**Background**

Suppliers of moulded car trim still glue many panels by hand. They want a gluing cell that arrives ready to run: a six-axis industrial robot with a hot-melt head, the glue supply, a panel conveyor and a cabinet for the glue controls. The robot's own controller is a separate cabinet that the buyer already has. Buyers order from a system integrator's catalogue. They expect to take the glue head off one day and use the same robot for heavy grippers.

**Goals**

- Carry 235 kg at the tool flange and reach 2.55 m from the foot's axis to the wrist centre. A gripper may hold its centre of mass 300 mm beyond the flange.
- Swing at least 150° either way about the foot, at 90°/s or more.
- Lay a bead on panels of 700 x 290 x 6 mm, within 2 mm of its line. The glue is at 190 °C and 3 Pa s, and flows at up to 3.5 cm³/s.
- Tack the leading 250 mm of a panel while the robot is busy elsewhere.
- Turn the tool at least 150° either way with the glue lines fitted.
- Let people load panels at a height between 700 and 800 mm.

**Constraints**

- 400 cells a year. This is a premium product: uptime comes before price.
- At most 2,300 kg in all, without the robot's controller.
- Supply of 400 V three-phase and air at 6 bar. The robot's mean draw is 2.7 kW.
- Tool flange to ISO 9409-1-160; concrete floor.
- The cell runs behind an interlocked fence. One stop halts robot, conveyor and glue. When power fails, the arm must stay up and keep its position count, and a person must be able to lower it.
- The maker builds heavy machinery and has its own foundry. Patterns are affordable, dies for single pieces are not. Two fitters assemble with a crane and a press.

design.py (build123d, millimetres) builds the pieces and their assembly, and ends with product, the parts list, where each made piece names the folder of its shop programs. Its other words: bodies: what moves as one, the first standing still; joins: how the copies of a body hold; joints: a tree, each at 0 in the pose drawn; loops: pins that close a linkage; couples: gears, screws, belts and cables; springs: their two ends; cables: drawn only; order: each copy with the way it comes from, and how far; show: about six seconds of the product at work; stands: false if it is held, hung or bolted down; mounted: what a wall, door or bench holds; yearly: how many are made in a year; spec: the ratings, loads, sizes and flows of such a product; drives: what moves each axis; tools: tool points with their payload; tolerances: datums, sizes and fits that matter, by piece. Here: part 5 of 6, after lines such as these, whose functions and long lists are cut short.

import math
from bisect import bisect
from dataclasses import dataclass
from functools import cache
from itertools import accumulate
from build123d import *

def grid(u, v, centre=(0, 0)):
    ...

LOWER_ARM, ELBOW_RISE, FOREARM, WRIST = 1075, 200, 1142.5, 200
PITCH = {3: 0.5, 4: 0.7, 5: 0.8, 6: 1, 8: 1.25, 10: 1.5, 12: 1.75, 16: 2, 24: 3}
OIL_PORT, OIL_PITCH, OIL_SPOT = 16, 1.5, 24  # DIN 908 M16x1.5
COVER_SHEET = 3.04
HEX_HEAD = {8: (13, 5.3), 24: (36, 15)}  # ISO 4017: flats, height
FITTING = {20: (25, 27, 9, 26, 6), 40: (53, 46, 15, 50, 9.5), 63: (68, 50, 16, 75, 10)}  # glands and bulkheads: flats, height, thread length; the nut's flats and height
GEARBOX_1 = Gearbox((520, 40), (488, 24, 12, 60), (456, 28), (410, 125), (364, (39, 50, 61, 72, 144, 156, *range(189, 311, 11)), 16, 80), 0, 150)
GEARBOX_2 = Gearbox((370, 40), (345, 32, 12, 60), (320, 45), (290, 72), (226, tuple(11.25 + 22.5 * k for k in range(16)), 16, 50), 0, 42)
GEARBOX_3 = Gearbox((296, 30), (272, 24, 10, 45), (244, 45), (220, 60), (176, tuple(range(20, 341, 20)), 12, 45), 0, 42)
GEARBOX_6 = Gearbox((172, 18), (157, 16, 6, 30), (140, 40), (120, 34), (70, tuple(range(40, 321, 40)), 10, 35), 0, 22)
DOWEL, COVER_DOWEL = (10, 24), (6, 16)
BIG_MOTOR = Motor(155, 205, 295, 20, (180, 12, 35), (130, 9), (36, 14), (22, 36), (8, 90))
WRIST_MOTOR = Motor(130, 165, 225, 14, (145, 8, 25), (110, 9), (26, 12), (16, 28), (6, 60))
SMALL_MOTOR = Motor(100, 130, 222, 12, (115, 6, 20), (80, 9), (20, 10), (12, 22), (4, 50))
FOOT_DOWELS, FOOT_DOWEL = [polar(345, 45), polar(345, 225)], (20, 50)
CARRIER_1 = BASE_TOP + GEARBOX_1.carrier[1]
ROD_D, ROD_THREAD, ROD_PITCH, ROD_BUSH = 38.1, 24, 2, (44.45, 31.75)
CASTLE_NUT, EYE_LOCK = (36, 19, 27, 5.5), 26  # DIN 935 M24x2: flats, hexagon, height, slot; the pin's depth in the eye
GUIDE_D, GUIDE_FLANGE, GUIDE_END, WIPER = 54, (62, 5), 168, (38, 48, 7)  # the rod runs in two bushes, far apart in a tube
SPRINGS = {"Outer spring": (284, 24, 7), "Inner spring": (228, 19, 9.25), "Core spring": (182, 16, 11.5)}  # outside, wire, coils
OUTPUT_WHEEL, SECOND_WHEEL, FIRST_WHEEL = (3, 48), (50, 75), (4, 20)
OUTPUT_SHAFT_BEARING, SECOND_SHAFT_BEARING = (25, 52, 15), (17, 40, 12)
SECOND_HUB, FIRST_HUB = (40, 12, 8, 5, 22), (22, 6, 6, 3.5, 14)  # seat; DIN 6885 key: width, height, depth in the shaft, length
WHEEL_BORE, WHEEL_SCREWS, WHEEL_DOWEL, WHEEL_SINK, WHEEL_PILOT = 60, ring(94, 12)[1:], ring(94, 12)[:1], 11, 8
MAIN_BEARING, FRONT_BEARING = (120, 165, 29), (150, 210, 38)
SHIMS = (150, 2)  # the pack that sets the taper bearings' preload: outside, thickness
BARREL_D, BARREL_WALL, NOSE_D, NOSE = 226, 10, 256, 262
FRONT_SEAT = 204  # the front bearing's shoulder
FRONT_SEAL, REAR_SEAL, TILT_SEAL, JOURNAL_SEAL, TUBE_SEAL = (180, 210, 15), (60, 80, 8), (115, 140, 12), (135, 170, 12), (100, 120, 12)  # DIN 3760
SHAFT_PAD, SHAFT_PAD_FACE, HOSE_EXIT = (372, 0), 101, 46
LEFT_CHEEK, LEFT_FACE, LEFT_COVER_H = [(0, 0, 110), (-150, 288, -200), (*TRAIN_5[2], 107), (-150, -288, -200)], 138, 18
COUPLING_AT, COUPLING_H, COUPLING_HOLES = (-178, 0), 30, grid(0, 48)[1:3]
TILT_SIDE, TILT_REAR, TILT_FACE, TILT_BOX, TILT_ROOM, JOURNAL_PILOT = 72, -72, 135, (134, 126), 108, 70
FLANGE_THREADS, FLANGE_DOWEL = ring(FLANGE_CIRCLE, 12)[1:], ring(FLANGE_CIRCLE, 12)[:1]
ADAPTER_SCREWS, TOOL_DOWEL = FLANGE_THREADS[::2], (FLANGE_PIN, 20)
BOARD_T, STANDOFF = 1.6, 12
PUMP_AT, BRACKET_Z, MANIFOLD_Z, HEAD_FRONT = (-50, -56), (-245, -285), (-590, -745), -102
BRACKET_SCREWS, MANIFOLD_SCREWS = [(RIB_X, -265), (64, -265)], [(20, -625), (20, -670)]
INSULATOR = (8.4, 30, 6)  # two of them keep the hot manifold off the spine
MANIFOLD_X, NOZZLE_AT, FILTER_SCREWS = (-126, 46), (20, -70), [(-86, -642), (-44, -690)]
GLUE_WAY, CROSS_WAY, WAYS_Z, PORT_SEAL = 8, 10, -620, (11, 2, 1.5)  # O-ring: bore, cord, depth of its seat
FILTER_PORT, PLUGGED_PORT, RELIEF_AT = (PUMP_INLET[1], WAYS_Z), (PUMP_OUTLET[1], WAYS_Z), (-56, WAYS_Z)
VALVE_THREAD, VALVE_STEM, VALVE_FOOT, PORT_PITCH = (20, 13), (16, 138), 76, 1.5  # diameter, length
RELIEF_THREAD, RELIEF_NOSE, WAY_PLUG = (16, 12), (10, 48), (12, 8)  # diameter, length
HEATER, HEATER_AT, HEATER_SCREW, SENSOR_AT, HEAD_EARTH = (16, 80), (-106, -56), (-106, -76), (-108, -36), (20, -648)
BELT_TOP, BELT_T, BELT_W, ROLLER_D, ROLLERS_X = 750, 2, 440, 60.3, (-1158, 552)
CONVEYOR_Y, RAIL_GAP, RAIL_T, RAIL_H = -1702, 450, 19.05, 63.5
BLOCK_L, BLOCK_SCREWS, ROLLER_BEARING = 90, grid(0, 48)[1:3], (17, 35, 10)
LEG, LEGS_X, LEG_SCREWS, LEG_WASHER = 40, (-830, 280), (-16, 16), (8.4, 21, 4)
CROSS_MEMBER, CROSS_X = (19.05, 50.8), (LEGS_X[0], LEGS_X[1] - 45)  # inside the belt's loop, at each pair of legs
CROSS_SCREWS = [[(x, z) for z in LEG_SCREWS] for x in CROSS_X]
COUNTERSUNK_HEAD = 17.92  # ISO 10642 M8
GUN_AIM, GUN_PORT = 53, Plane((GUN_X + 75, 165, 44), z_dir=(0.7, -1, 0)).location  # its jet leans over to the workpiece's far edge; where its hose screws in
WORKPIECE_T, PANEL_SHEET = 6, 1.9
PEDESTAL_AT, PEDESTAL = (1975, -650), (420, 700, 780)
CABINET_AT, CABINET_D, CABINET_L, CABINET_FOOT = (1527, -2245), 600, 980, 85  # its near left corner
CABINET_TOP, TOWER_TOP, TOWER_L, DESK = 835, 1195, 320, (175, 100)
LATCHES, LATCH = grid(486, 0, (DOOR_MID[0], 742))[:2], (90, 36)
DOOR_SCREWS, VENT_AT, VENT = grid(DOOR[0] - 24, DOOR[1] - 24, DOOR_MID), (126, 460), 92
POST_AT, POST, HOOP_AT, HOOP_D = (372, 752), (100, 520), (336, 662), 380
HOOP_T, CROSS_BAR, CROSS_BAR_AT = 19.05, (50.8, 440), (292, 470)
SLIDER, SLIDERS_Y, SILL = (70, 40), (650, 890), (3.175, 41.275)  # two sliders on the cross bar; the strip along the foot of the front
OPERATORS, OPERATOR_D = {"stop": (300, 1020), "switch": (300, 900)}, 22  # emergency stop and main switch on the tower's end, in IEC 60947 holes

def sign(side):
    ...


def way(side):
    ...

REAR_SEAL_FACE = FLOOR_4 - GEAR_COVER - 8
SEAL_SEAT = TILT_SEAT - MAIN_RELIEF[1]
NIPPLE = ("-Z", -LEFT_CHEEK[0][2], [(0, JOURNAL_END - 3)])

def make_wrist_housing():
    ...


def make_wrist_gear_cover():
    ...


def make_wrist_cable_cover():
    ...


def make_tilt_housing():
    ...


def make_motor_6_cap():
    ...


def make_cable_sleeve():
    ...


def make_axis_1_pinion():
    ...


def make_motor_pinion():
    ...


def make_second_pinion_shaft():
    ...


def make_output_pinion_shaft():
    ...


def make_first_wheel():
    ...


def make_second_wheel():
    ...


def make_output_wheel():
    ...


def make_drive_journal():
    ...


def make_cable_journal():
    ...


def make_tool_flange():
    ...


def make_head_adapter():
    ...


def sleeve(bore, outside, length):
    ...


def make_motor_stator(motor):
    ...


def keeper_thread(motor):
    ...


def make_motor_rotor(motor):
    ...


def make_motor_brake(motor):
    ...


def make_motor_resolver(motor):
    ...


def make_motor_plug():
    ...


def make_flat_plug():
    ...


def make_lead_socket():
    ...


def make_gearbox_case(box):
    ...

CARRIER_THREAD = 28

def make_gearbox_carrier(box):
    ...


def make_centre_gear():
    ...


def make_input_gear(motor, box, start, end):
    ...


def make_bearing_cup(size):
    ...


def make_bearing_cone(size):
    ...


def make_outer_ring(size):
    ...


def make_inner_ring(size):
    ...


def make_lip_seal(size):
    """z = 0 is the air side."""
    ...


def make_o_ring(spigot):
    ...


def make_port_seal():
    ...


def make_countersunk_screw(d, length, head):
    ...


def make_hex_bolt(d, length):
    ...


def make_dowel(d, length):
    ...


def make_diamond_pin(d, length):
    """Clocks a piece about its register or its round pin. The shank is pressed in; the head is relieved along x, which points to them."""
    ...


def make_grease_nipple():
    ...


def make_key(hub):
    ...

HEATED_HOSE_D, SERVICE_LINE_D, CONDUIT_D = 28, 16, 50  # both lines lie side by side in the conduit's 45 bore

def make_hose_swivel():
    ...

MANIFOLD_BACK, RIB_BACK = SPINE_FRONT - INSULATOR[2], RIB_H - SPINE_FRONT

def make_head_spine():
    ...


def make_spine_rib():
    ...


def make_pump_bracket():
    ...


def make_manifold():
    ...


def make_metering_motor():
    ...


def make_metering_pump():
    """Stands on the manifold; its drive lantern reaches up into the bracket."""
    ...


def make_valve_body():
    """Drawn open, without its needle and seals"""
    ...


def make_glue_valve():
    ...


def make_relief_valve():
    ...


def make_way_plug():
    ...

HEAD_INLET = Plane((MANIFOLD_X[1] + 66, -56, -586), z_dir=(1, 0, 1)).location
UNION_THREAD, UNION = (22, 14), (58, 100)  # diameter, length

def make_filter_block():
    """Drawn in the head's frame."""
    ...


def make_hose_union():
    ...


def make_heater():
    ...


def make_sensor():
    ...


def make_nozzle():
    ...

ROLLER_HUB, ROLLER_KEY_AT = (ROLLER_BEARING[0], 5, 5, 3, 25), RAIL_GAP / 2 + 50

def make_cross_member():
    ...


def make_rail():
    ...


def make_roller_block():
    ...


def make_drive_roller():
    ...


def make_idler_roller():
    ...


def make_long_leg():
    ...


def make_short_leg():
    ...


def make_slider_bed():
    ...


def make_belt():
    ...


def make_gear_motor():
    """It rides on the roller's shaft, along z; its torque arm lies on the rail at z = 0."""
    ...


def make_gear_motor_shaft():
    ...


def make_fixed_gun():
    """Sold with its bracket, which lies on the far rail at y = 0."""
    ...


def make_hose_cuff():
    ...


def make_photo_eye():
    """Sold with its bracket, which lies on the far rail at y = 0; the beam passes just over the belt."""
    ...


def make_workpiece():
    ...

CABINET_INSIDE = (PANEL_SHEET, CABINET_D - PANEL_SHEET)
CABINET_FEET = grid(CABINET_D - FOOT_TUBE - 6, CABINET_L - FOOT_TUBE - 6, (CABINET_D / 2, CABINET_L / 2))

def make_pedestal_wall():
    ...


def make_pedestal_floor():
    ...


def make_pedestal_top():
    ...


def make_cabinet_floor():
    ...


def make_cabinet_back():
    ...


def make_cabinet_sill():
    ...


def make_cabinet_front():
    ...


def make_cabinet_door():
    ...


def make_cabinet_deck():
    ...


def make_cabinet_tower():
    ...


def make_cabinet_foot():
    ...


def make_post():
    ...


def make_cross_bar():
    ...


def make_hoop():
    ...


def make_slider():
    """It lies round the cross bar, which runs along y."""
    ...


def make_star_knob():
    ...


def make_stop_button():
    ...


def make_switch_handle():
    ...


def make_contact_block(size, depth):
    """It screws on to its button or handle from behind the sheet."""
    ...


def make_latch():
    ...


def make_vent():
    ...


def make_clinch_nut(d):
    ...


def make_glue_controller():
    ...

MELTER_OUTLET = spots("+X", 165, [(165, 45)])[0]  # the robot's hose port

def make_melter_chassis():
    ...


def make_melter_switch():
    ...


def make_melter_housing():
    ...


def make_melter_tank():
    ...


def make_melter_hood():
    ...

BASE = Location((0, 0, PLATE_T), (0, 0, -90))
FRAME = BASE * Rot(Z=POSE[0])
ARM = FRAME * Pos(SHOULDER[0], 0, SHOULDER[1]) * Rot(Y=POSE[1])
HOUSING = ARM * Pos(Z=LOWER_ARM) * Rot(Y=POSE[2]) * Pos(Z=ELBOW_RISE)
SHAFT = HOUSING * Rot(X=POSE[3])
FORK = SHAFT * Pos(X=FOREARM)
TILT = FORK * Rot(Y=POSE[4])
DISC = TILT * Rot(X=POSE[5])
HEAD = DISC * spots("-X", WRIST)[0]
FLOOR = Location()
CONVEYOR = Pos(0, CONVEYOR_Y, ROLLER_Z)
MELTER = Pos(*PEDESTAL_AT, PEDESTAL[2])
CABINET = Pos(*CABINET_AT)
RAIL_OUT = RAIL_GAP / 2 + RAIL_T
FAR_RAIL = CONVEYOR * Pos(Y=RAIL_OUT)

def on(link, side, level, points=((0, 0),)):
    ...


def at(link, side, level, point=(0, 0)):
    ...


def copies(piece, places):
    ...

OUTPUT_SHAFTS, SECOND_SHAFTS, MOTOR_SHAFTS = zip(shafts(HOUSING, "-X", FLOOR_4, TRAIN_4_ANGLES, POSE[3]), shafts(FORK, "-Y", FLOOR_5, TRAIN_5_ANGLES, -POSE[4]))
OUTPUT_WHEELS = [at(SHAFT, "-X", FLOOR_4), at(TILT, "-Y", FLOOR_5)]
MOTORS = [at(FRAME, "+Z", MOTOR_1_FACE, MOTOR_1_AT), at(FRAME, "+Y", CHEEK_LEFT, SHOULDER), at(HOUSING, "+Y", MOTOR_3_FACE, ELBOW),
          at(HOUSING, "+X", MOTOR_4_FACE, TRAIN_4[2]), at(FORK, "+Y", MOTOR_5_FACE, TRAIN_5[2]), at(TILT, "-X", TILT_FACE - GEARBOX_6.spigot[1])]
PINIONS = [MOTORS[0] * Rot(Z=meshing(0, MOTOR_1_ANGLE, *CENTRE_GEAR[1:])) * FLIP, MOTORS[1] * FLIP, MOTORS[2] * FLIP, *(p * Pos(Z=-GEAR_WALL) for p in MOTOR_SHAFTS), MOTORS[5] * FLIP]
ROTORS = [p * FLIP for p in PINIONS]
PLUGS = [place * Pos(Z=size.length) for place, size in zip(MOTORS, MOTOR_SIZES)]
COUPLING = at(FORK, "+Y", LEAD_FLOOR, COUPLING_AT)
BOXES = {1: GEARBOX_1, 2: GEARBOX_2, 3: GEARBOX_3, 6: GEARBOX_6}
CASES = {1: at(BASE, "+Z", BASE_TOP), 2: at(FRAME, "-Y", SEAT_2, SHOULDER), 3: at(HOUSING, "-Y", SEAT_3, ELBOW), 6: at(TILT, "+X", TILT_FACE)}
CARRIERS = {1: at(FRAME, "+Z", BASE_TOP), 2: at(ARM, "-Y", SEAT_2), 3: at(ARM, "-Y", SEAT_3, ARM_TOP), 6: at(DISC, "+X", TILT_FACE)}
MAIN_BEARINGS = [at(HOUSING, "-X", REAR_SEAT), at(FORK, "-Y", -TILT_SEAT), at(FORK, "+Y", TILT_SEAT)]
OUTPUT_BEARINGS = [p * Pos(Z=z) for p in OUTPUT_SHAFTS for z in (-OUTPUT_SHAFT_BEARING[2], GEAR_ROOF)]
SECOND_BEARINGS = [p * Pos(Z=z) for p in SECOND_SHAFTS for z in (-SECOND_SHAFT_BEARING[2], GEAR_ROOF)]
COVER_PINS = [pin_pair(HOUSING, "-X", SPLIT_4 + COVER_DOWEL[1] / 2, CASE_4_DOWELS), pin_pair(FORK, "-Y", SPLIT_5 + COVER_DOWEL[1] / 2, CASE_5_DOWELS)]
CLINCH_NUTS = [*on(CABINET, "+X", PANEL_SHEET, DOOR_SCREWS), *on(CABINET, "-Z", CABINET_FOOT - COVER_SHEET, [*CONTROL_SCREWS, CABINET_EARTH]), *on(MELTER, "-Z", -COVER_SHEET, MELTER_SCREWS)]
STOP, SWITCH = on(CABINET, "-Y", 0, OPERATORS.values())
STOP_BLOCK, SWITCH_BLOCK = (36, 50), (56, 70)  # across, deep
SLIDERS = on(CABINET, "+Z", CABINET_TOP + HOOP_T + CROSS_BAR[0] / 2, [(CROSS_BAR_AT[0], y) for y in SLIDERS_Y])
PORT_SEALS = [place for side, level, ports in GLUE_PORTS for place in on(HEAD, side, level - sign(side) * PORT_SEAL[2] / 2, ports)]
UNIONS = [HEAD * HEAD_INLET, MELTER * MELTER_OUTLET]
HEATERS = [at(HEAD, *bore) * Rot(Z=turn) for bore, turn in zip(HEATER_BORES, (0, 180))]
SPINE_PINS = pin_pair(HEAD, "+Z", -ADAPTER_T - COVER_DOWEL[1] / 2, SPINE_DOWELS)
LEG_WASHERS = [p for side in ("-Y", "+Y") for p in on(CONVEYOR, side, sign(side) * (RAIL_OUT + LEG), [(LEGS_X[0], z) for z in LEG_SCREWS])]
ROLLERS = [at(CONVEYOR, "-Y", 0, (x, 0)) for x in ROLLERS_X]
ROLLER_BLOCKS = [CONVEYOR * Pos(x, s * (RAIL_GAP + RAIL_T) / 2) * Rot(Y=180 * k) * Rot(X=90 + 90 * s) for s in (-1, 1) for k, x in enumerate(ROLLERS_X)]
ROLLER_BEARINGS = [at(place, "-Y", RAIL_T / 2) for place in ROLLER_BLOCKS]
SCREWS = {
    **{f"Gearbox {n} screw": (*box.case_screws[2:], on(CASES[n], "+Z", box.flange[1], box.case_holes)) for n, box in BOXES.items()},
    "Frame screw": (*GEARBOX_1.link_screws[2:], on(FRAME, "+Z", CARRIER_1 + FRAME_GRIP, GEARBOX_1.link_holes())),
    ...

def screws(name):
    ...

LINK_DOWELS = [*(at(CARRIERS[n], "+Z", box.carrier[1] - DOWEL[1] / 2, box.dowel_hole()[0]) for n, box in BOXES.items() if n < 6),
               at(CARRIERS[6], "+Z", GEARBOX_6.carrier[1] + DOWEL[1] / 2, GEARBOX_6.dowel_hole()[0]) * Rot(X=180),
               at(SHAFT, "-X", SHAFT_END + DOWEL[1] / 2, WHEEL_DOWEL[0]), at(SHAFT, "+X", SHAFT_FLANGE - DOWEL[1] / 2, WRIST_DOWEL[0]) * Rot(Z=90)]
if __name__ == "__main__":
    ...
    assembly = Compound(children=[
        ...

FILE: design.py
        at(SHAFT, "+Y", SHAFT_PAD_FACE, SHAFT_PAD) * make_hose_swivel(),  # Hose swivel-1
        at(HOUSING, "+X", FRONT_SEAT) * make_bearing_cup(FRONT_BEARING),  # Front bearing outer ring-1
        at(HOUSING, "+X", FRONT_SEAT) * make_bearing_cone(FRONT_BEARING),  # Front bearing inner ring-1
        *copies(make_bearing_cup(MAIN_BEARING), MAIN_BEARINGS),  # Main bearing outer ring
        *copies(make_bearing_cone(MAIN_BEARING), MAIN_BEARINGS),  # Main bearing inner ring
        *copies(sleeve(MAIN_BEARING[0] + 0.2, *SHIMS), [p * Pos(Z=MAIN_BEARING[2]) for p in MAIN_BEARINGS]),  # Shim pack
        at(HOUSING, "-X", NOSE - 1) * make_lip_seal(FRONT_SEAL),  # Front seal-1
        at(HOUSING, "+X", REAR_SEAL_FACE) * make_lip_seal(REAR_SEAL),  # Rear seal-1
        OUTPUT_WHEELS[0] * make_cable_sleeve(),  # Cable sleeve-1
        *copies(make_output_wheel(), OUTPUT_WHEELS),  # Output wheel
        *copies(make_output_pinion_shaft(), OUTPUT_SHAFTS),  # Output pinion shaft
        *copies(make_second_wheel(), OUTPUT_SHAFTS),  # Second wheel
        *copies(make_key(SECOND_HUB), [p * Pos(SECOND_HUB[0] / 2 - SECOND_HUB[3], 0, sum(SECOND_WHEEL) / 2) for p in OUTPUT_SHAFTS]),  # Second wheel key
        *copies(make_outer_ring(OUTPUT_SHAFT_BEARING), OUTPUT_BEARINGS),  # Output pinion bearing outer ring
        *copies(make_inner_ring(OUTPUT_SHAFT_BEARING), OUTPUT_BEARINGS),  # Output pinion bearing inner ring
        *copies(make_second_pinion_shaft(), SECOND_SHAFTS),  # Second pinion shaft
        *copies(make_first_wheel(), SECOND_SHAFTS),  # First wheel
        *copies(make_key(FIRST_HUB), [p * Pos(FIRST_HUB[0] / 2 - FIRST_HUB[3], 0, sum(FIRST_WHEEL) / 2) for p in SECOND_SHAFTS]),  # First wheel key
        *copies(make_outer_ring(SECOND_SHAFT_BEARING), SECOND_BEARINGS),  # Second pinion bearing outer ring
        *copies(make_inner_ring(SECOND_SHAFT_BEARING), SECOND_BEARINGS),  # Second pinion bearing inner ring
        *copies(make_motor_pinion(), PINIONS[3:5]),  # Motor pinion
        PINIONS[0] * make_axis_1_pinion(),  # Axis 1 pinion-1
        FORK * make_wrist_housing(),  # Wrist housing-1
        FORK * make_wrist_gear_cover(),  # Wrist gear cover-1
        FORK * make_wrist_cable_cover(),  # Wrist cable cover-1
        *copies(make_lip_seal(TILT_SEAL), [at(FORK, "-Y", y) for y in (TILT_SEAL[2] - SEAL_SEAT, SEAL_SEAT)]),  # Tilt seal
        at(FORK, "-Y", LEFT_FACE) * make_lip_seal(JOURNAL_SEAL),  # Journal seal-1
        on(FORK, *NIPPLE)[0] * make_grease_nipple(),  # Grease nipple-1
        COUPLING * make_lead_socket(),  # Lead socket-1
        TILT * make_tilt_housing(),  # Tilt housing-1
        TILT * make_motor_6_cap(),  # Motor 6 cap-1
        at(TILT, "-Y", -TILT_SIDE) * make_drive_journal(),  # Drive journal-1
        at(TILT, "+Y", TILT_SIDE) * make_cable_journal(),  # Cable journal-1
        at(TILT, "-Y", DOWEL[1] / 2 + 1 - TILT_SIDE, WHEEL_DOWEL[0]) * make_dowel(DOWEL[0], 80),  # Journal dowel-1
        at(DISC, "+X", WRIST) * make_tool_flange(),  # Tool flange-1
        *copies(make_diamond_pin(*DOWEL), LINK_DOWELS),  # Link dowel
        *copies(make_dowel(*COVER_DOWEL), [first for first, _ in COVER_PINS]),  # Cover dowel
        *copies(make_diamond_pin(*COVER_DOWEL), [second for _, second in COVER_PINS]),  # Diamond cover dowel
        *copies(make_motor_stator(BIG_MOTOR), MOTORS[:3]),  # Main motor stator
        *copies(make_motor_rotor(BIG_MOTOR), ROTORS[:3]),  # Main motor rotor
        *copies(make_motor_brake(BIG_MOTOR), MOTORS[:3]),  # Main motor brake
        *copies(make_motor_resolver(BIG_MOTOR), MOTORS[:3]),  # Main motor resolver
        *copies(make_o_ring(BIG_MOTOR.spigot[0]), [p * Pos(Z=-4.5) for p in MOTORS[:3]]),  # Main motor O-ring
        *copies(make_motor_stator(WRIST_MOTOR), MOTORS[3:5]),  # Wrist motor stator
        *copies(make_motor_rotor(WRIST_MOTOR), ROTORS[3:5]),  # Wrist motor rotor
        *copies(make_motor_brake(WRIST_MOTOR), MOTORS[3:5]),  # Wrist motor brake
        *copies(make_motor_resolver(WRIST_MOTOR), MOTORS[3:5]),  # Wrist motor resolver
        *copies(make_o_ring(WRIST_MOTOR.spigot[0]), [p * Pos(Z=-4.5) for p in MOTORS[3:5]]),  # Wrist motor O-ring
        *copies(make_motor_stator(SMALL_MOTOR), MOTORS[5:]),  # Motor 6 stator
        *copies(make_motor_rotor(SMALL_MOTOR), ROTORS[5:]),  # Motor 6 rotor
        *copies(make_motor_brake(SMALL_MOTOR), MOTORS[5:]),  # Motor 6 brake
        *copies(make_motor_resolver(SMALL_MOTOR), MOTORS[5:]),  # Motor 6 resolver
        *copies(make_o_ring(SMALL_MOTOR.spigot[0]), [p * Pos(Z=-4.5) for p in MOTORS[5:]]),  # Motor 6 O-ring
        CASES[1] * make_gearbox_case(GEARBOX_1),  # Gearbox 1 case-1
        CARRIERS[1] * make_gearbox_carrier(GEARBOX_1),  # Gearbox 1 carrier-1
        CASES[1] * Pos(Z=-8) * make_o_ring(GEARBOX_1.spigot[0]),  # Gearbox 1 O-ring-1
        CASES[2] * make_gearbox_case(GEARBOX_2),  # Gearbox 2 case-1
        CARRIERS[2] * make_gearbox_carrier(GEARBOX_2),  # Gearbox 2 carrier-1
        CASES[2] * Pos(Z=-8) * make_o_ring(GEARBOX_2.spigot[0]),  # Gearbox 2 O-ring-1
        CASES[3] * make_gearbox_case(GEARBOX_3),  # Gearbox 3 case-1
        CARRIERS[3] * make_gearbox_carrier(GEARBOX_3),  # Gearbox 3 carrier-1
        CASES[3] * Pos(Z=-8) * make_o_ring(GEARBOX_3.spigot[0]),  # Gearbox 3 O-ring-1
        CASES[6] * make_gearbox_case(GEARBOX_6),  # Gearbox 6 case-1
        CARRIERS[6] * make_gearbox_carrier(GEARBOX_6),  # Gearbox 6 carrier-1
        CASES[6] * Pos(Z=-8) * make_o_ring(GEARBOX_6.spigot[0]),  # Gearbox 6 O-ring-1
        at(FRAME, "+Z", CARRIER_1) * make_centre_gear(),  # Gearbox 1 input gear-1
        PINIONS[1] * make_input_gear(BIG_MOTOR, GEARBOX_2, 62, 88),  # Gearbox 2 input gear-1
        PINIONS[2] * make_input_gear(BIG_MOTOR, GEARBOX_3, 62, 88),  # Gearbox 3 input gear-1
        PINIONS[5] * make_input_gear(SMALL_MOTOR, GEARBOX_6, 20, 40),  # Gearbox 6 input gear-1
        *copies(make_motor_plug(), PLUGS[:4]),  # Motor plug
        *copies(make_flat_plug(), [*PLUGS[4:], COUPLING * Pos(Z=COUPLING_H)]),  # Flat plug
        HEAD * make_head_adapter(),  # Head adapter-1
        at(HEAD, "-Z", TOOL_DOWEL[1] / 2, FLANGE_DOWEL[0]) * make_diamond_pin(*TOOL_DOWEL),  # Tool dowel-1
        HEAD * make_head_spine(),  # Head spine-1
        HEAD * make_spine_rib(),  # Spine rib-1
        SPINE_PINS[0] * make_dowel(*COVER_DOWEL),  # Spine dowel-1
        SPINE_PINS[1] * make_diamond_pin(*COVER_DOWEL),  # Diamond spine dowel-1
        *copies(sleeve(*INSULATOR), on(HEAD, "+Y", MANIFOLD_BACK, MANIFOLD_SCREWS)),  # Insulating washer
        HEAD * make_pump_bracket(),  # Pump bracket-1
        HEAD * make_manifold(),  # Manifold-1
        at(HEAD, "+Z", BRACKET_Z[0], PUMP_AT) * make_metering_motor(),  # Metering motor-1
        at(HEAD, "+Z", MANIFOLD_Z[0], PUMP_AT) * make_metering_pump(),  # Metering pump-1
        at(HEAD, "+Z", MANIFOLD_Z[0], NOZZLE_AT) * make_valve_body(),  # Valve body-1
        at(HEAD, "+Z", MANIFOLD_Z[0] + VALVE_FOOT, NOZZLE_AT) * make_glue_valve(),  # Glue valve-1
        at(HEAD, "+Y", MANIFOLD_BACK, RELIEF_AT) * make_relief_valve(),  # Relief valve-1
        at(HEAD, "+X", MANIFOLD_X[1] - 1, PLUGGED_PORT) * make_way_plug(),  # Passage plug-1
        HEAD * make_filter_block(),  # Filter block-1
        *copies(make_hose_union(), UNIONS),  # Hose union
        at(HEAD, "+Z", MANIFOLD_Z[1], NOZZLE_AT) * make_nozzle(),  # Nozzle-1
        *copies(make_port_seal(), PORT_SEALS),  # Port O-ring
        *copies(make_heater(), HEATERS),  # Cartridge heater
        at(HEAD, "+Z", MANIFOLD_Z[0], SENSOR_AT) * make_sensor(),  # Temperature sensor-1
        *copies(make_rail(), [CONVEYOR * Pos(Y=s * (RAIL_GAP + RAIL_T) / 2) for s in (-1, 1)]),  # Conveyor side
        CONVEYOR * make_slider_bed(),  # Slider bed-1
        *copies(make_cross_member(), [CONVEYOR * Pos(X=x) for x in CROSS_X]),  # Cross member
        *copies(make_roller_block(), ROLLER_BLOCKS),  # Roller block
        *copies(make_hex_bolt(8, 16), [at(place, "-X", BLOCK_L + HEX_HEAD[8][1]) for place in ROLLER_BLOCKS[1::2]]),  # Jack bolt
        *copies(make_outer_ring(ROLLER_BEARING), ROLLER_BEARINGS),  # Roller bearing outer ring
        *copies(make_inner_ring(ROLLER_BEARING), ROLLER_BEARINGS),  # Roller bearing inner ring
        ROLLERS[0] * make_drive_roller(),  # Drive roller-1
        ROLLERS[0] * Pos(ROLLER_HUB[0] / 2 - ROLLER_HUB[3], 0, ROLLER_KEY_AT) * make_key(ROLLER_HUB),  # Roller key-1
        ROLLERS[1] * make_idler_roller(),  # Idler roller-1
        CONVEYOR * make_belt(),  # Conveyor belt-1
        ROLLERS[0] * Pos(Z=RAIL_OUT) * make_gear_motor(),  # Gear motor-1
        ROLLERS[0] * Pos(Z=RAIL_OUT + 0.5) * make_gear_motor_shaft(),  # Gear motor shaft-1
        *copies(make_long_leg(), [Pos(LEGS_X[0], CONVEYOR_Y + s * (RAIL_OUT + LEG / 2)) for s in (-1, 1)]),  # Long leg
        *copies(sleeve(*LEG_WASHER), LEG_WASHERS),  # Leg washer
        *copies(make_short_leg(), [Pos(LEGS_X[1], CONVEYOR_Y + s * (RAIL_GAP + RAIL_T) / 2) * Rot(Z=90 + 90 * s) for s in (-1, 1)]),  # Short leg
        FAR_RAIL * make_fixed_gun(),  # Fixed glue gun-1
        FAR_RAIL * GUN_PORT * make_hose_cuff(),  # Hose cuff-1
        FAR_RAIL * make_photo_eye(),  # Photo-eye-1
        Pos(Z=BELT_TOP) * make_workpiece(),  # Workpiece-1
        *copies(make_pedestal_wall(), [Pos(*PEDESTAL_AT) * Rot(Z=a) for a in (0, 180)]),  # Pedestal wall
        MELTER * Pos(Z=-COVER_SHEET) * make_pedestal_top(),  # Pedestal top-1
        Pos(*PEDESTAL_AT) * make_pedestal_floor(),  # Pedestal floor-1
        MELTER * make_melter_chassis(),  # Melter chassis-1
        MELTER * make_melter_switch(),  # Melter panel-1
        MELTER * make_melter_housing(),  # Melter housing-1
        MELTER * make_melter_tank(),  # Melter tank-1
        MELTER * make_melter_hood(),  # Melter hood-1
        *copies(make_cabinet_foot(), on(CABINET, "+Z", 0, CABINET_FEET)),  # Cabinet foot
        CABINET * Pos(Z=CABINET_FOOT - COVER_SHEET) * make_cabinet_floor(),  # Cabinet floor-1
        at(CABINET, "+X", 0) * make_cabinet_front(),  # Cabinet front-1
        at(CABINET, "+X", CABINET_INSIDE[1]) * make_cabinet_back(),  # Cabinet back-1
        CABINET * make_cabinet_deck(),  # Cabinet deck-1
        CABINET * make_cabinet_tower(),  # Cabinet tower-1
        at(CABINET, "+X", -PANEL_SHEET) * make_cabinet_door(),  # Cabinet door-1
        *copies(make_clinch_nut(5), CLINCH_NUTS),  # Clinch nut
        CABINET * Pos(Z=CABINET_FOOT) * make_glue_controller(),  # Glue controller-1
        *copies(make_latch(), on(CABINET, "-X", -PANEL_SHEET, LATCHES)),  # Door pull
        at(CABINET, "-X", 0, VENT_AT) * make_vent(),  # Vent grille-1
        at(CABINET, "+Z", CABINET_TOP, POST_AT) * make_post(),  # Post-1
        at(CABINET, "+Z", CABINET_TOP, HOOP_AT) * make_hoop(),  # Hoop-1
        at(CABINET, "+Y", CROSS_BAR_AT[1], (CROSS_BAR_AT[0], CABINET_TOP + HOOP_T + CROSS_BAR[0] / 2)) * make_cross_bar(),  # Cross bar-1
        *copies(make_slider(), SLIDERS),  # Slider
        *copies(make_star_knob(), [p * Pos(Z=CROSS_BAR[0] / 2) for p in SLIDERS]),  # Star knob
        CABINET * Pos(-SILL[0] / 2, CABINET_L / 2, CABINET_FOOT + SILL[1] / 2) * make_cabinet_sill(),  # Cabinet sill-1
        STOP * make_stop_button(),  # Stop button-1
        STOP * Pos(Z=-PANEL_SHEET) * make_contact_block(*STOP_BLOCK),  # Stop contacts-1
        SWITCH * make_switch_handle(),  # Switch handle-1
        SWITCH * Pos(Z=-PANEL_SHEET) * make_contact_block(*SWITCH_BLOCK),  # Main switch-1
        *screws("Gearbox 1 screw"),  # Gearbox 1 screw
        *screws("Gearbox 2 screw"),  # Gearbox 2 screw
        *screws("Gearbox 3 screw"),  # Gearbox 3 screw
        *screws("Gearbox 6 screw"),  # Gearbox 6 screw
        *screws("Frame screw"),  # Frame screw
        *screws("Shoulder screw"),  # Shoulder screw
        *screws("Elbow screw"),  # Elbow screw
        *screws("Flange screw"),  # Flange screw
        *screws("Main motor screw"),  # Main motor screw
        *screws("Wrist motor screw"),  # Wrist motor screw
        *screws("Motor 6 screw"),  # Motor 6 screw
        *screws("Main pinion screw"),  # Main pinion screw
        *screws("Wrist pinion screw"),  # Wrist pinion screw
        *screws("Pinion 6 screw"),  # Pinion 6 screw
        *screws("Connector screw"),  # Connector screw
        *screws("Earth screw"),  # Earth screw
        *screws("Clip screw"),  # Clip screw
        *screws("Sheet cover screw"),  # Sheet cover screw
        *screws("Board screw"),  # Board screw
        *screws("Standoff screw"),  # Standoff screw
        *screws("Guard screw"),  # Guard screw
        *screws("Stop pin screw"),  # Stop pin screw

        *screws("Damper screw"),  # Damper screw
        *screws("Pin screw"),  # Pin screw
        *screws("Lid screw"),  # Lid screw
        *screws("Hose clamp screw"),  # Hose clamp screw
        *screws("Swivel screw"),  # Swivel screw
        *screws("Wheel 4 screw"),  # Wheel 4 screw
        *screws("Wheel 5 screw"),  # Wheel 5 screw
        *screws("Journal screw"),  # Journal screw
        *screws("Wrist screw"),  # Wrist screw
        *screws("Elbow cover screw"),  # Elbow cover screw
        *screws("Gear cover screw"),  # Gear cover screw
        *screws("Cable cover screw"),  # Cable cover screw
        *screws("Coupling screw"),  # Coupling screw
        *screws("Cap screw"),  # Cap screw
        *screws("Adapter screw"),  # Adapter screw
        *screws("Spine screw"),  # Spine screw
        *screws("Head screw"),  # Head screw
        *screws("Long head screw"),  # Long head screw
        *screws("Rib screw"),  # Rib screw
        *screws("Manifold screw"),  # Manifold screw
        *screws("Nozzle screw"),  # Nozzle screw
        *screws("Pump screw"),  # Pump screw
        *screws("Metering motor screw"),  # Metering motor screw
        *screws("Filter screw"),  # Filter screw
        *screws("Heater screw"),  # Heater screw
        *screws("Bed screw"),  # Bed screw
        *screws("Block screw"),  # Block screw
        *screws("Idler block screw"),  # Idler block screw
        *screws("Long leg screw"),  # Long leg screw
        *copies(make_countersunk_screw(8, 40, COUNTERSUNK_HEAD), [p for side in ("-Y", "+Y") for p in on(CONVEYOR, side, sign(side) * RAIL_OUT, CROSS_SCREWS[1])]),  # Cross member screw
        *copies(make_countersunk_screw(8, 80, COUNTERSUNK_HEAD), on(CONVEYOR, "+Z", RAIL_H / 2, grid(0, RAIL_GAP + RAIL_T, (LEGS_X[1], 0))[1:3])),  # Short leg screw
        *screws("Gear motor screw"),  # Gear motor screw
        *screws("Gun screw"),  # Gun screw
        *screws("Photo-eye screw"),  # Photo-eye screw
        *screws("Melter screw"),  # Melter screw
        *screws("Controller screw"),  # Controller screw
        *screws("Door screw"),  # Door screw
        *screws("Post screw"),  # Post screw
    ])


# ================================================================ The product
def xyz(link, *point):
    return [round(v, 4) for v in (link * Pos(*point or (0, 0, 0))).position]


def heading(link, toward):
    toward = way(toward) if isinstance(toward, str) else Vector(toward).normalized()
    return [round(v, 7) for v in (link * Pos(toward)).position - link.position]


def each(name, *numbers):
    """Copies by number; with none, all the screws of that name, or the only copy."""
    return [f"{name}-{k}" for k in numbers or range(1, len(SCREWS[name][2]) + 1 if name in SCREWS else 2)]


def upto(last, first=1):
    return range(first, last + 1)


def thread(d, start, end, male=False, pitch=None):
    return {"male": male, "d": d, "pitch": pitch or PITCH[d], "from": list(start), "to": list(end)}


def port_thread(size):
    return thread(size[0], (0, 0, 0), (0, 0, -size[1]), True, PORT_PITCH)


def bought(name, finish, grams=None, material=None, threads=None):
    return {key: value for key, value in dict(bought=name, finish=finish, grams=grams, material=material, threads=threads).items() if value}


GREY, YELLOW, CABINET_GREY, BLACK = "#c3c5c8 paint", "#f0b429 paint", "#a9adb0 paint", "#232826 paint"
MADE = [
    ("ductile iron", GREY, "Base", "Frame", "Lower arm", "Arm housing", "Forearm shaft", "Wrist housing", "Tilt housing", "Balancer housing", "Rod eye"),
    ("ductile iron", "cast iron", "Piston"),
    ("aluminium A356", GREY, "Elbow gear cover", "Wrist gear cover", "Wrist cable cover", "Motor 6 cap"),
    ("case-hardening steel 16MnCr5", "ground steel", "Output wheel", "Second wheel", "First wheel", "Output pinion shaft", "Second pinion shaft", "Motor pinion", "Axis 1 pinion"),
    ("alloy steel 42CrMo4", GREY, "Trunnion pin", "Eye pin", "Stop pin"),
    ("steel C45", "steel", "Drive journal", "Cable journal", "Cable tube", "Cable sleeve", "Rod guide"),
    ("steel C45", "zinc steel", "Eye washer"),
    ("steel C45", GREY, "Tool flange"),
    ("hardened shaft steel", "chrome", "Piston rod"),
    ("spring steel", "blackened steel", *SPRINGS),
    ("mild steel S235", "#e4e4e6 paint", "Floor plate"),
    ("mild steel S235", GREY, "Balancer lid", "Base cover", "Button guard", "Connector plate", "Board cover"),
    ("FR4", "green plastic", "Measuring board", "Brake release board"),
    ("aluminium 6061-T6", BLACK, "Head adapter", "Head spine", "Spine rib"),
    ("aluminium 6061-T6", "#565b5c paint", "Manifold"),
    ("aluminium 6061-T6", "aluminium", "Pump bracket", "Drive roller", "Idler roller", "Cross member"),
    ("aluminium 6061-T6", "#74879a paint", "Conveyor side", "Roller block"),
    ("aluminium 6063-T6", "aluminium", "Long leg", "Short leg", "Post"),
    ("galvanised steel DX51D", "zinc steel", "Slider bed"),
    ("steel DC01", YELLOW, "Pedestal wall", "Pedestal top"),
    ("mild steel S235", YELLOW, "Pedestal floor"),
    ("steel DC01", CABINET_GREY, "Cabinet floor", "Cabinet front", "Cabinet back", "Cabinet deck", "Cabinet tower"),
    ("steel DC01", "#6c7473 paint", "Cabinet door"),
    ("mild steel S235", CABINET_GREY, "Cabinet foot", "Cabinet sill", "Hoop", "Cross bar"),
]
PIECES = {name: {"folder": name.lower().replace(" ", "_"), "material": material, "finish": finish} for material, finish, *names in MADE for name in names}
PIECES["Workpiece"] = bought("moulded trim panel, the part that is glued", "#2c302e plastic", material="ABS") | {"prop": True}  # the customer's part, not a bought one
PIECES |= {name: {"bought": f"ISO4762 M{d}x{length}", "finish": "zinc steel"} for name, (d, length, _) in SCREWS.items()}

# name, size, rating, grams of stator, rotor, brake and resolver
MOTOR_KINDS = [("Main motor", BIG_MOTOR, "5.4 kW, 26 N m, 78 N m peak, 4000 rpm, with 24 V brake 40 N m", (17000, 6500, 3200, 300)),
               ("Wrist motor", WRIST_MOTOR, "2.7 kW, 13 N m, 36 N m peak, 4000 rpm, with 24 V brake 18 N m", (8300, 3200, 1700, 200)),
               ("Motor 6", SMALL_MOTOR, "2 kW, 6.4 N m, 19 N m peak, 4500 rpm, with 24 V brake 9 N m", (4800, 1700, 900, 150))]
for kind, size, rating, grams in MOTOR_KINDS:
    for part, finish, g in zip(("stator", "rotor", "brake", "resolver"), (GREY, "steel", "blackened steel", "copper"), grams):
        PIECES[f"{kind} {part}"] = bought(f"AC servo motor {size.square} square, 400 V, {rating} and resolver", finish, g)
    PIECES[f"{kind} rotor"]["threads"] = [thread(size.keeper[0], *((0, 0, z) for z in keeper_thread(size)))]
    PIECES[f"{kind} O-ring"] = {"bought": f"ORING {size.spigot[0] - 5}x3"}

# ratio, rated torque, grams of case, carrier and input gear
REDUCERS = {1: (33, 4900, (52000, 88000, 9000)), 2: (265, 5900, (22000, 43000, 600)), 3: (265, 5100, (15000, 28000, 600)), 6: (121, 650, (3400, 4200, 90))}
for n, (ratio, torque, grams) in REDUCERS.items():
    box, sold_as = BOXES[n], f"cycloidal reducer {ratio}:1, {torque} N m, case {BOXES[n].flange[0]}, with angular main bearings and lip seal"
    top = box.carrier[1]
    PIECES[f"Gearbox {n} case"] = bought(sold_as, GREY, grams[0], "steel")
    PIECES[f"Gearbox {n} carrier"] = bought(sold_as, "steel", grams[1], "steel", [thread(box.link_screws[2], (*p, top), (*p, top - CARRIER_THREAD)) for p in box.link_holes()])
    PIECES[f"Gearbox {n} input gear"] = bought(sold_as, "ground steel", grams[2], "steel")
    PIECES[f"Gearbox {n} O-ring"] = {"bought": f"ORING {box.spigot[0] - 5}x3"}
PIECES["Gearbox 6 case"]["threads"] = [thread(SMALL_MOTOR.screws[1], (*p, -GEARBOX_6.spigot[1]), (*p, 15 - GEARBOX_6.spigot[1])) for p in SMALL_MOTOR.holes()]

# Both rings of each pinion bearing are pressed, so these have the larger radial clearance C3 of ISO 5753-1
for kind, sold_as, grams in (("Front bearing", "taper roller bearing 32930, 150 x 210 x 38", (1300, 2500)), ("Main bearing", "taper roller bearing 32924, 120 x 165 x 29", (600, 1200)),
                             ("Output pinion bearing", "cylindrical roller bearing NJ205 C3, 25 x 52 x 15", (95, 40)), ("Second pinion bearing", "cylindrical roller bearing NJ203 C3, 17 x 40 x 12", (50, 20)),
                             ("Eye bearing", "sealed spherical roller bearing BS2-2207-2RS, 35 x 72 x 28, greased for life", (350, 170)), ("Roller bearing", "BEARING 6003", (27, 12))):
    for part, g in zip(("outer ring", "inner ring"), grams):
        PIECES[f"{kind} {part}"] = bought(sold_as, "ground steel", g, "bearing steel")
for kind, size in (("Front seal", FRONT_SEAL), ("Rear seal", REAR_SEAL), ("Tilt seal", TILT_SEAL), ("Journal seal", JOURNAL_SEAL), ("Tube seal", TUBE_SEAL)):
    PIECES[kind] = bought("rotary shaft seal {} x {} x {}, type A, nbr".format(*size), "black rubber", material="rubber NBR")

for kind, d, sold_as, finish, grams in (
        ("Signal connector", 20, "keyed panel socket M23 on an M20 thread, 12 poles, shielded", "zinc steel", 60),
        ("Release inlet", 20, "keyed panel inlet on an M20 thread, 2 poles, 24 V 8 A", "zinc steel", 50),
        ("Mains inlet", 20, "keyed panel inlet M23 on an M20 thread, 5 poles and earth, 630 V 28 A", "zinc steel", 70),
        ("Hose coupling", 20, "self-sealing bulkhead hose coupling M20", "zinc steel", 80), ("Small gland", 20, "cable gland M20 x 1.5, nylon, IP68", "#9a9da0 plastic", 12),
        ("Cable gland", 40, "cable gland M40 x 1.5, nylon, with split insert", "#9a9da0 plastic", 60), ("Conduit gland", 63, f"gland M63 x 1.5 for a {CONDUIT_D} mm conduit, nylon, IP68", "#9a9da0 plastic", 110)):
    PIECES[kind] = bought(sold_as, finish, grams, threads=[thread(d, (0, 0, 0), (0, 0, -FITTING[d][2]), True, 1.5)])
for kind, d, grams in (("Small bulkhead nut", 20, 12), ("Bulkhead nut", 40, 60), ("Large bulkhead nut", 63, 130)):
    PIECES[kind] = bought(f"lock nut M{d}x1.5", "zinc steel", grams, threads=[thread(d, (0, 0, 0), (0, 0, -FITTING[d][4]), pitch=1.5)])

MELTER_UNIT = "hot-melt unit 10 l with piston pump, thermostat and thermal fuse"  # it heats two hoses, and feeds them at 25 bar
GLUE_VALVE = "air-operated needle valve module M20x1.5, long stem with FKM seals, shut by its spring"
CONVEYOR_DRIVE = "worm gear motor 180 W, 70 rpm, 15 N m, hollow shaft 17, with encoder"
PIECES |= {
    "Locator": {"bought": "ISO2338 {}x{}".format(*FOOT_DOWEL)}, **{name: {"bought": "ISO2338 {}x{}".format(*COVER_DOWEL)} for name in ("Cover dowel", "Spine dowel")},
    **{name: bought("diamond locating pin {} x {}, hardened".format(*size), "ground steel", grams)
       for name, size, grams in (("Link dowel", DOWEL, 13), ("Diamond locator", FOOT_DOWEL, 104), ("Diamond cover dowel", COVER_DOWEL, 3), ("Diamond spine dowel", COVER_DOWEL, 3),
                                 ("Tool dowel", TOOL_DOWEL, 15))},
    "Journal dowel": {"bought": "ISO2338 10x80"}, "Clinch nut": {"bought": "CLINCH M5"}, "Short leg screw": {"bought": "ISO10642 M8x80"}, "Cross member screw": {"bought": "ISO10642 M8x40"},
    "Foot washer": {"bought": "ISO7089 M24"}, "Foot bolt": {"bought": "ISO4017 M24x100"},
    "Piston nut": bought("castle nut DIN 935 M24x2, class 8", "zinc steel", 120, threads=[thread(ROD_THREAD, (0, 0, 0), (0, 0, CASTLE_NUT[2]), pitch=ROD_PITCH)]),
    "Lock pin": bought("slotted spring pin ISO 8752 5 x 40, heavy duty, 17.54 kN", "oiled spring steel", 3.7, "spring steel"),
    "Grease nipple": bought("grease nipple M6, DIN 71412 A, straight", "zinc steel", 3.1, "zinc steel", [thread(6, (0, 0, -5.5), (0, 0, 0), True)]),
    "Second wheel key": bought("parallel key DIN 6885 A 12x8x22", "steel"), "First wheel key": bought("parallel key DIN 6885 A 6x6x14", "steel"),
    "Roller key": bought("parallel key DIN 6885 A 5x5x25", "steel"),
    "Oil plug": bought("screw plug DIN908 M16x1.5 with captive seal", "zinc steel", 22, "mild steel S235", [thread(OIL_PORT, (0, 0, 0), (0, 0, -12), True, OIL_PITCH)]),
    "Damper": bought("polyurethane buffer 44 x 32 on a steel core", "#b4b6b8 plastic", 130, "steel"),
    "Stop buffer": bought("polyurethane buffer sleeve 42 x 60", "#b4b6b8 plastic", 160, "TPU"),
    "Rod bush": bought("bronze bush 1 1/2 x 1 3/4 x 1 1/4 in", "bronze", 110), "Trunnion bush": bought("wrapped composite bush 40 x 44 x 25", "bronze", 50),
    "Rod wiper": bought("metal-cased rod wiper {} x {} x {}".format(*WIPER), "black rubber", material="rubber NBR"),
    "Power connector": bought("keyed heavy-duty bulkhead connector, size 16 B, modular, with earth, 690 V 40 A", "aluminium", 380),
    "Small clinch nut": {"bought": "CLINCH M4"}, "Jack bolt": {"bought": "ISO4017 M8x16"}, "Leg washer": bought("thick washer DIN 7349, 8.4 x 21 x 4", "zinc steel", 9),
    "Toothed washer": bought("toothed lock washer DIN 6798 A 5.3", "zinc steel"),  # bites through the paint; drawn flat, without its teeth
    "Earth terminal": bought("crimp ring terminal M5, 1.5-2.5 mm2", "tin", 1, "copper"),
    "Drain elbow": bought("swivel elbow hose fitting M16x1.5 with captive seal", "zinc steel", 70, threads=[thread(OIL_PORT, (0, 0, 0), (0, 0, -12), True, OIL_PITCH)]),
    "Harness clip": bought("lined P-clip DIN 3016, 30 mm", "zinc steel", 30), "Grommet": bought("split rubber grommet for a 78 mm hole, bore 30", "black rubber", 95, "rubber NBR"),
    "Shim pack": bought("shim rings DIN 988 120 x 150, 0.1 to 1 thick, picked at assembly", "steel", 100),
    "Port O-ring": {"bought": "ORING {}x{}".format(*PORT_SEAL), "material": "rubber FKM"},
    "Cartridge heater": bought("cartridge heater 16 x 80, 230 V 500 W, with fixing flange, earth lead and thermal fuse", "stainless steel", 90),
    "Temperature sensor": bought("screw-in Pt100 sensor M8, for the controller's thermostat", "stainless steel", 18, threads=[thread(8, (0, 0, 0), (0, 0, -12), True)]),
    "Glue controller": bought("hot-melt pattern controller 400 V 16 A with fuses, two-channel safety relay and contactors, thermostats, two drives, air regulator and solenoid valves", "#e2e2e6 paint", 14000),
    "Standoff": bought("brass board spacer M3 x 12, tapped through", "brass", 2.1, "brass", [thread(3, (0, 0, z), (0, 0, STANDOFF / 2)) for z in (0, STANDOFF)]),
    "Button boot": bought("push-button sealing boot for a 12 mm hole", "black rubber", 2, "silicone") | {"flexible": True},
    "Backup battery": bought("lithium backup pack 7.2 V for the turn counters, with protection and plug", "black plastic", 120, threads=[thread(3, (*p, 0), (*p, 8)) for p in grid(66, 0)[:2]]),
    "Motor plug": bought("keyed angle plug for power, brake and resolver, 630 V 35 A, in a hood with two cable grips", "#9a9da0 plastic", 120),
    "Flat plug": bought("keyed flat crimp plug for power, brake and resolver, 600 V 20 A", "#9a9da0 plastic", 45),
    "Lead socket": bought("keyed flat crimp socket for power, brake and resolver, 600 V 20 A, with fixing ears", "#9a9da0 plastic", 50),
    "Hose clamp": bought(f"twin tube clamp DIN 3015-3, {HEATED_HOSE_D} and {SERVICE_LINE_D} mm, with spacer", "#3c403f plastic", 160),
    "Hose swivel": bought(f"flanged swivel for a {CONDUIT_D} mm conduit", "aluminium", 400),
    "Metering motor": bought("geared metering motor 88 square, 400 W, 200 rpm", BLACK, 3600),
    "Metering pump": bought("hot-melt gear pump 2.4 cm3 with drive lantern, heating jacket 230 V 200 W, sensor and thermal fuse", "stainless steel", 3900),
    "Valve body": bought(GLUE_VALVE, "stainless steel", 800, threads=[port_thread(VALVE_THREAD)]), "Glue valve": bought(GLUE_VALVE, "#a9c0ea paint", 600),
    "Relief valve": bought("hot-melt relief valve cartridge M16x1.5 with FKM seals, opens at 15 bar over its outlet", "stainless steel", 110, threads=[port_thread(RELIEF_THREAD)]),
    "Passage plug": bought("taper screw plug DIN906 M12x1.5", "steel", 6, threads=[port_thread(WAY_PLUG)]),
    "Filter block": bought("insulated hot-melt filter block, 100 bar, heated 230 V 250 W, with sensor, thermal fuse and junction box", "#e6e6ea paint", 2200,
                           threads=[thread(UNION_THREAD[0], xyz(HEAD_INLET), xyz(HEAD_INLET, 0, 0, -UNION_THREAD[1] - 4), pitch=PORT_PITCH)]),
    "Hose union": bought("hot-melt swivel union M22x1.5, 100 bar, with an insulating cuff that grips the conduit", "#5c6261 plastic", 320, threads=[port_thread(UNION_THREAD)]),
    "Nozzle": bought("flanged bent bead nozzle 1.5 mm with ball check tip, built-in heater 230 V 40 W, sensor and thermal fuse", "stainless steel", 190),
    "Insulating washer": bought("mica laminate insulating washer {} x {} x {}".format(*INSULATOR), "#8d8a80 plastic", 8),
    "Conveyor belt": bought(f"flat conveyor belt {BELT_W} x {BELT_T}, coated fabric, spliced in place", "#ffd52e plastic", 3800, "rubber"),
    "Gear motor": bought(CONVEYOR_DRIVE, "#d5d6d9 paint", 5600), "Gear motor shaft": bought(CONVEYOR_DRIVE, "steel", 260),
    "Fixed glue gun": bought("electric hot-melt jet gun, solenoid 24 V, with rail bracket", "aluminium", 2400, threads=[thread(16, xyz(GUN_PORT), xyz(GUN_PORT, 0, 0, -16))]),
    "Hose cuff": bought("hot-melt hose union M16 with insulating cuff", "black plastic", 120, threads=[thread(16, (0, 0, 0), (0, 0, -12), True)]),
    "Photo-eye": bought("laser diffuse sensor 24 V with background suppression, 400 mm, with rail bracket", "black plastic", 60),
    "Melter chassis": bought(MELTER_UNIT, BLACK, 22000, threads=[thread(UNION_THREAD[0], xyz(MELTER_OUTLET), xyz(MELTER_OUTLET, 0, 0, -UNION_THREAD[1] - 4), pitch=PORT_PITCH)]),
    "Melter panel": bought(MELTER_UNIT, "#e2e2e6 plastic", 200), "Melter housing": bought(MELTER_UNIT, "#e2e2e6 paint", 9000),
    "Melter tank": bought(MELTER_UNIT, "aluminium", 19000), "Melter hood": bought(MELTER_UNIT, BLACK, 9000),
    "Door pull": bought("snap-in flush pull 90 x 36", "black plastic", 18, "ABS"), "Vent grille": bought("snap-in vent grille for a 92 mm cut-out", "#b9bcbd plastic", 60, "ABS"),
    "Slider": bought("slide collar for 2 in square tube, M8", "aluminium", 250, threads=[thread(8, (0, 0, SLIDER[0] / 2 + 5), (0, 0, CROSS_BAR[0] / 2))]),
    "Star knob": bought("star knob screw DIN 6336 M8 x 20", "aluminium", 45, threads=[thread(8, (0, 0, 20), (0, 0, 0), True)]),
    **{name: bought(sold_as, finish, grams, threads=[thread(OPERATOR_D, (0, 0, 0), (0, 0, -14), male, 1.5)])
       for sold_as, parts in (("emergency stop 22 mm, latching, two NC contacts", (("Stop button", 40), ("Stop contacts", 40))),
                              ("main switch 22 mm, three poles, 690 V 25 A, lockable", (("Switch handle", 60), ("Main switch", 150))))
       for (name, grams), finish, male in zip(parts, ("#c0281e plastic", "black plastic"), (True, False))},
}

# ---- Order of assembly; each step also says which body its copies belong to
BODIES = {"base": []}
JOINS = []
EARTH_STACK = ("Toothed washer", "Earth terminal", "Earth screw")


def put(link, side, travel, *bodies_and_copies, **more):
    """One step: body, copies, body, copies ... come in together from that side of the link."""
    step = []
    for body, names in zip(bodies_and_copies[::2], bodies_and_copies[1::2]):
        names = each(names) if isinstance(names, str) else names
        BODIES.setdefault(body, []).extend(names)
        step += names
    return {"put": step, "from": heading(link, side), "travel": travel, **more}


def pressed(link, side, travel, body, names, into, how="press"):
    step = put(link, side, travel, body, names)
    JOINS.extend([name, into, how] for name in step["put"])
    return step


def moved(link, side, travel):
    return [travel * v for v in heading(link, side)]


def by_door(names, *moves):
    """A step through the cabinet's open door; the moves lead from the place to the opening."""
    return {"put": put(FLOOR, "-X", 0, "base", names)["put"], "path": [*moves, [-CABINET_D, 0, 0]]}


def group(name, link, side, travel, *steps):
    """Steps done on the bench, and the step that brings the result in."""
    return [{"group": name, "steps": [{"put": steps[0]["put"]} if "put" in steps[0] else steps[0], *steps[1:]]}, {"put": ["@" + name], "from": heading(link, side), "travel": travel}]


def bearing(link, side, travel, kind, number, outer, inner):
    """outer, inner: the body and the copy that each ring sits in or on."""
    rings = [f"{kind} {part} ring-{number}" for part in ("outer", "inner")]
    JOINS.extend([name, seat, "press"] for name, (_, seat) in zip(rings, (outer, inner)))
    return put(link, side, travel, outer[0], rings[:1], inner[0], rings[1:])


def reducer(n, fixed, turning, *input_gear):
    """The case of gearbox 6 keeps an anvil from its carrier, so that dowel is pressed into the tool flange."""
    steps = [put(CASES[n], "+Z", 0, fixed, f"Gearbox {n} case", turning, f"Gearbox {n} carrier", *input_gear), put(CASES[n], "-Z", 160, fixed, f"Gearbox {n} O-ring")]
    return steps if n == 6 else [*steps, pressed(CASES[n], "+Z", 30, turning, each("Link dowel", n), f"Gearbox {n} carrier-1")]


def motor_copy(axis, part):
    kind, number = [("Main motor", 1), ("Main motor", 2), ("Main motor", 3), ("Wrist motor", 1), ("Wrist motor", 2), ("Motor 6", 1)][axis - 1]
    return each(f"{kind} {part}", *(upto(4 * number, 4 * number - 3) if part == "screw" else [number]))


def plug_in(axis, body):
    return pressed(MOTORS[axis - 1], "+Z", 20, body, each("Motor plug", axis) if axis < 5 else each("Flat plug", axis - 4), motor_copy(axis, "stator")[0])


def motor(axis, body, travel, pinion):
    place = MOTORS[axis - 1]
    steps = [put(place, "+Z", 0, body, [c for part in ("stator", "brake", "resolver") for c in motor_copy(axis, part)], f"rotor {axis}", motor_copy(axis, "rotor")),
             put(place, "-Z", 40, body, motor_copy(axis, "O-ring"))]
    keeper = [*each("Main pinion screw"), *each("Wrist pinion screw"), *each("Pinion 6 screw")][axis - 1]
    steps += [pressed(place, "-Z", 50, f"rotor {axis}", [pinion], motor_copy(axis, "rotor")[0]), put(place, "-Z", 130, f"rotor {axis}", [keeper])]
    return [*group(f"motor {axis}", place, "+Z", travel, *steps), put(place, "+Z", 50, body, motor_copy(axis, "screw"))]


def outer_rings(axis, body, seat, in_cover=False):
    """The pinions' NJ bearings come apart: each outer ring, with its rollers, is pressed into its seat alone, and the shafts slide in later."""
    k = axis - 3
    return [pressed(OUTPUT_SHAFTS[k - 1], "-Z" if in_cover else "+Z", 80, body, each(f"{shaft} bearing outer ring", 2 * k - 1 + in_cover), seat) for shaft in ("Output pinion", "Second pinion")]


def gear_cover(axis, body, name, travel):
    place = OUTPUT_SHAFTS[axis - 4]
    return group(name.lower(), place, "+Z", travel, put(place, "+Z", 0, body, name), *outer_rings(axis, body, f"{name}-1", in_cover=True))


def gear_shaft(axis, shaft, wheel):
    """A pinion shaft; its wheel and the inner rings of both bearings are pressed on at the bench, with the shaft's far end on the anvil."""
    k, own = axis - 3, f"{shaft.lower()} {axis}"
    place = (OUTPUT_SHAFTS if shaft == "Output pinion" else SECOND_SHAFTS)[k - 1]
    seat = f"{shaft} shaft-{k}"
    return group(own, place, "+Z", 130, put(place, "+Z", 0, own, [seat]), put(place, "+X", 30, own, each(f"{wheel} key", k)),
                 pressed(place, "+Z" if shaft == "Output pinion" else "-Z", 50, own, each(wheel, k), seat),
                 *(pressed(place, side, 30, own, each(f"{shaft} bearing inner ring", number), seat) for side, number in (("-Z", 2 * k - 1), ("+Z", 2 * k))))


def board(link, inward, outward, body, name, numbers):
    return [put(link, inward, 20, body, each("Standoff", *numbers)), put(link, outward, 20, body, each("Standoff screw", *numbers)),
            put(link, inward, 20, body, name), put(link, inward, 20, body, each("Board screw", *numbers))]


ORDER = [
    {"put": put(BASE, "+Z", 0, "base", "Floor plate")["put"]},
    pressed(BASE, "+Z", 40, "base", ["Locator-1", "Diamond locator-1"], "Floor plate-1"),
    *group("base", BASE, "+Z", 60, put(BASE, "+Z", 0, "base", "Base"), put(BASE, "-Z", 20, "base", "Drain elbow"), pressed(BASE, "+Z", 80, "base", "Cable tube", "Base-1")),
    put(BASE, "+Z", 150, "base", each("Foot washer", *upto(8))), put(BASE, "+Z", 150, "base", each("Foot bolt", *upto(8))),
    # axis 1
    *group("gearbox 1", BASE, "+Z", 260, *reducer(1, "base", "frame", "centre gear", "Gearbox 1 input gear")), put(BASE, "+Z", 90, "base", "Gearbox 1 screw"),
    *group("frame", FRAME, "+Z", 200, put(FRAME, "+Z", 0, "frame", "Frame"), pressed(FRAME, "-Z", 70, "frame", "Tube seal", "Frame-1"),
           *group("stop", FRAME, "-Z", 80, put(FRAME, "+Z", 0, "frame", "Stop pin"), put(FRAME, "+Z", 170, "frame", "Stop buffer")), put(FRAME, "-Y", 50, "frame", "Stop pin screw")),
    put(FRAME, "+Z", 130, "frame", "Frame screw"), put(FRAME, "+Z", 30, "frame", each("Oil plug", 1)), put(FRAME, "+Y", 30, "frame", each("Oil plug", 2, 3)),
    *motor(1, "frame", 200, "Axis 1 pinion-1"),
    # axis 2
    *group("gearbox 2", FRAME, "-Y", 230, *reducer(2, "frame", "lower arm")), put(FRAME, "-Y", 90, "frame", "Gearbox 2 screw"),
    put(FRAME, "-Y", 50, "frame", each("Damper", 1, 2)), put(FRAME, "-Y", 60, "frame", each("Damper screw", 1, 2)),
    put(ARM, "-Y", 120, "lower arm", "Lower arm"), put(ARM, "-Y", 260, "lower arm", "Shoulder screw"), *motor(2, "frame", 120, "Gearbox 2 input gear-1"),
    # axes 3 and 4
    *group("upper arm", HOUSING, "+Y", 120, put(HOUSING, "+Y", 0, "arm housing", "Arm housing"), *outer_rings(4, "arm housing", "Arm housing-1"),
           *group("gearbox 3", HOUSING, "-Y", 200, *reducer(3, "arm housing", "lower arm")), put(HOUSING, "-Y", 70, "arm housing", "Gearbox 3 screw"),
           put(HOUSING, "-Y", 50, "arm housing", each("Damper", 3, 4)), put(HOUSING, "-Y", 60, "arm housing", each("Damper screw", 3, 4)),
           put(HOUSING, "+Y", 30, "arm housing", each("Oil plug", 4, 5)),
           bearing(HOUSING, "+X", 80, "Front bearing", 1, ("arm housing", "Arm housing-1"), ("forearm", "Forearm shaft-1")),
           pressed(HOUSING, "+X", 40, "arm housing", "Front seal", "Arm housing-1"), put(HOUSING, "+X", 450, "forearm", "Forearm shaft"),
           bearing(HOUSING, "-X", 100, "Main bearing", 1, ("arm housing", "Arm housing-1"), ("forearm", "Forearm shaft-1")),
           pressed(HOUSING, "-X", 70, "forearm", each("Link dowel", 5), "Forearm shaft-1"),
           put(HOUSING, "-X", 80, "forearm", each("Shim pack", 1)), pressed(HOUSING, "-X", 80, "forearm", each("Output wheel", 1), "Forearm shaft-1"),
           put(HOUSING, "-X", 70, "forearm", "Wheel 4 screw"),
           pressed(HOUSING, "-X", 60, "forearm", "Cable sleeve", "Output wheel-1"),
           *gear_shaft(4, "Second pinion", "First wheel"), *gear_shaft(4, "Output pinion", "Second wheel"),
           pressed(HOUSING, "-X", 20, "arm housing", ["Cover dowel-1", "Diamond cover dowel-1"], "Arm housing-1"),
           *gear_cover(4, "arm housing", "Elbow gear cover", 90), put(HOUSING, "-X", 70, "arm housing", "Elbow cover screw"),
           put(HOUSING, "-X", 30, "arm housing", each("Oil plug", 6, 7)), pressed(HOUSING, "-X", 40, "arm housing", "Rear seal", "Elbow gear cover-1")),
    put(ARM, "-Y", 200, "lower arm", "Elbow screw"), *motor(3, "arm housing", 120, "Gearbox 3 input gear-1"), *motor(4, "arm housing", 80, "Motor pinion-1"),
    # axes 5 and 6
    pressed(SHAFT, "+X", 30, "forearm", each("Link dowel", 6), "Forearm shaft-1"),
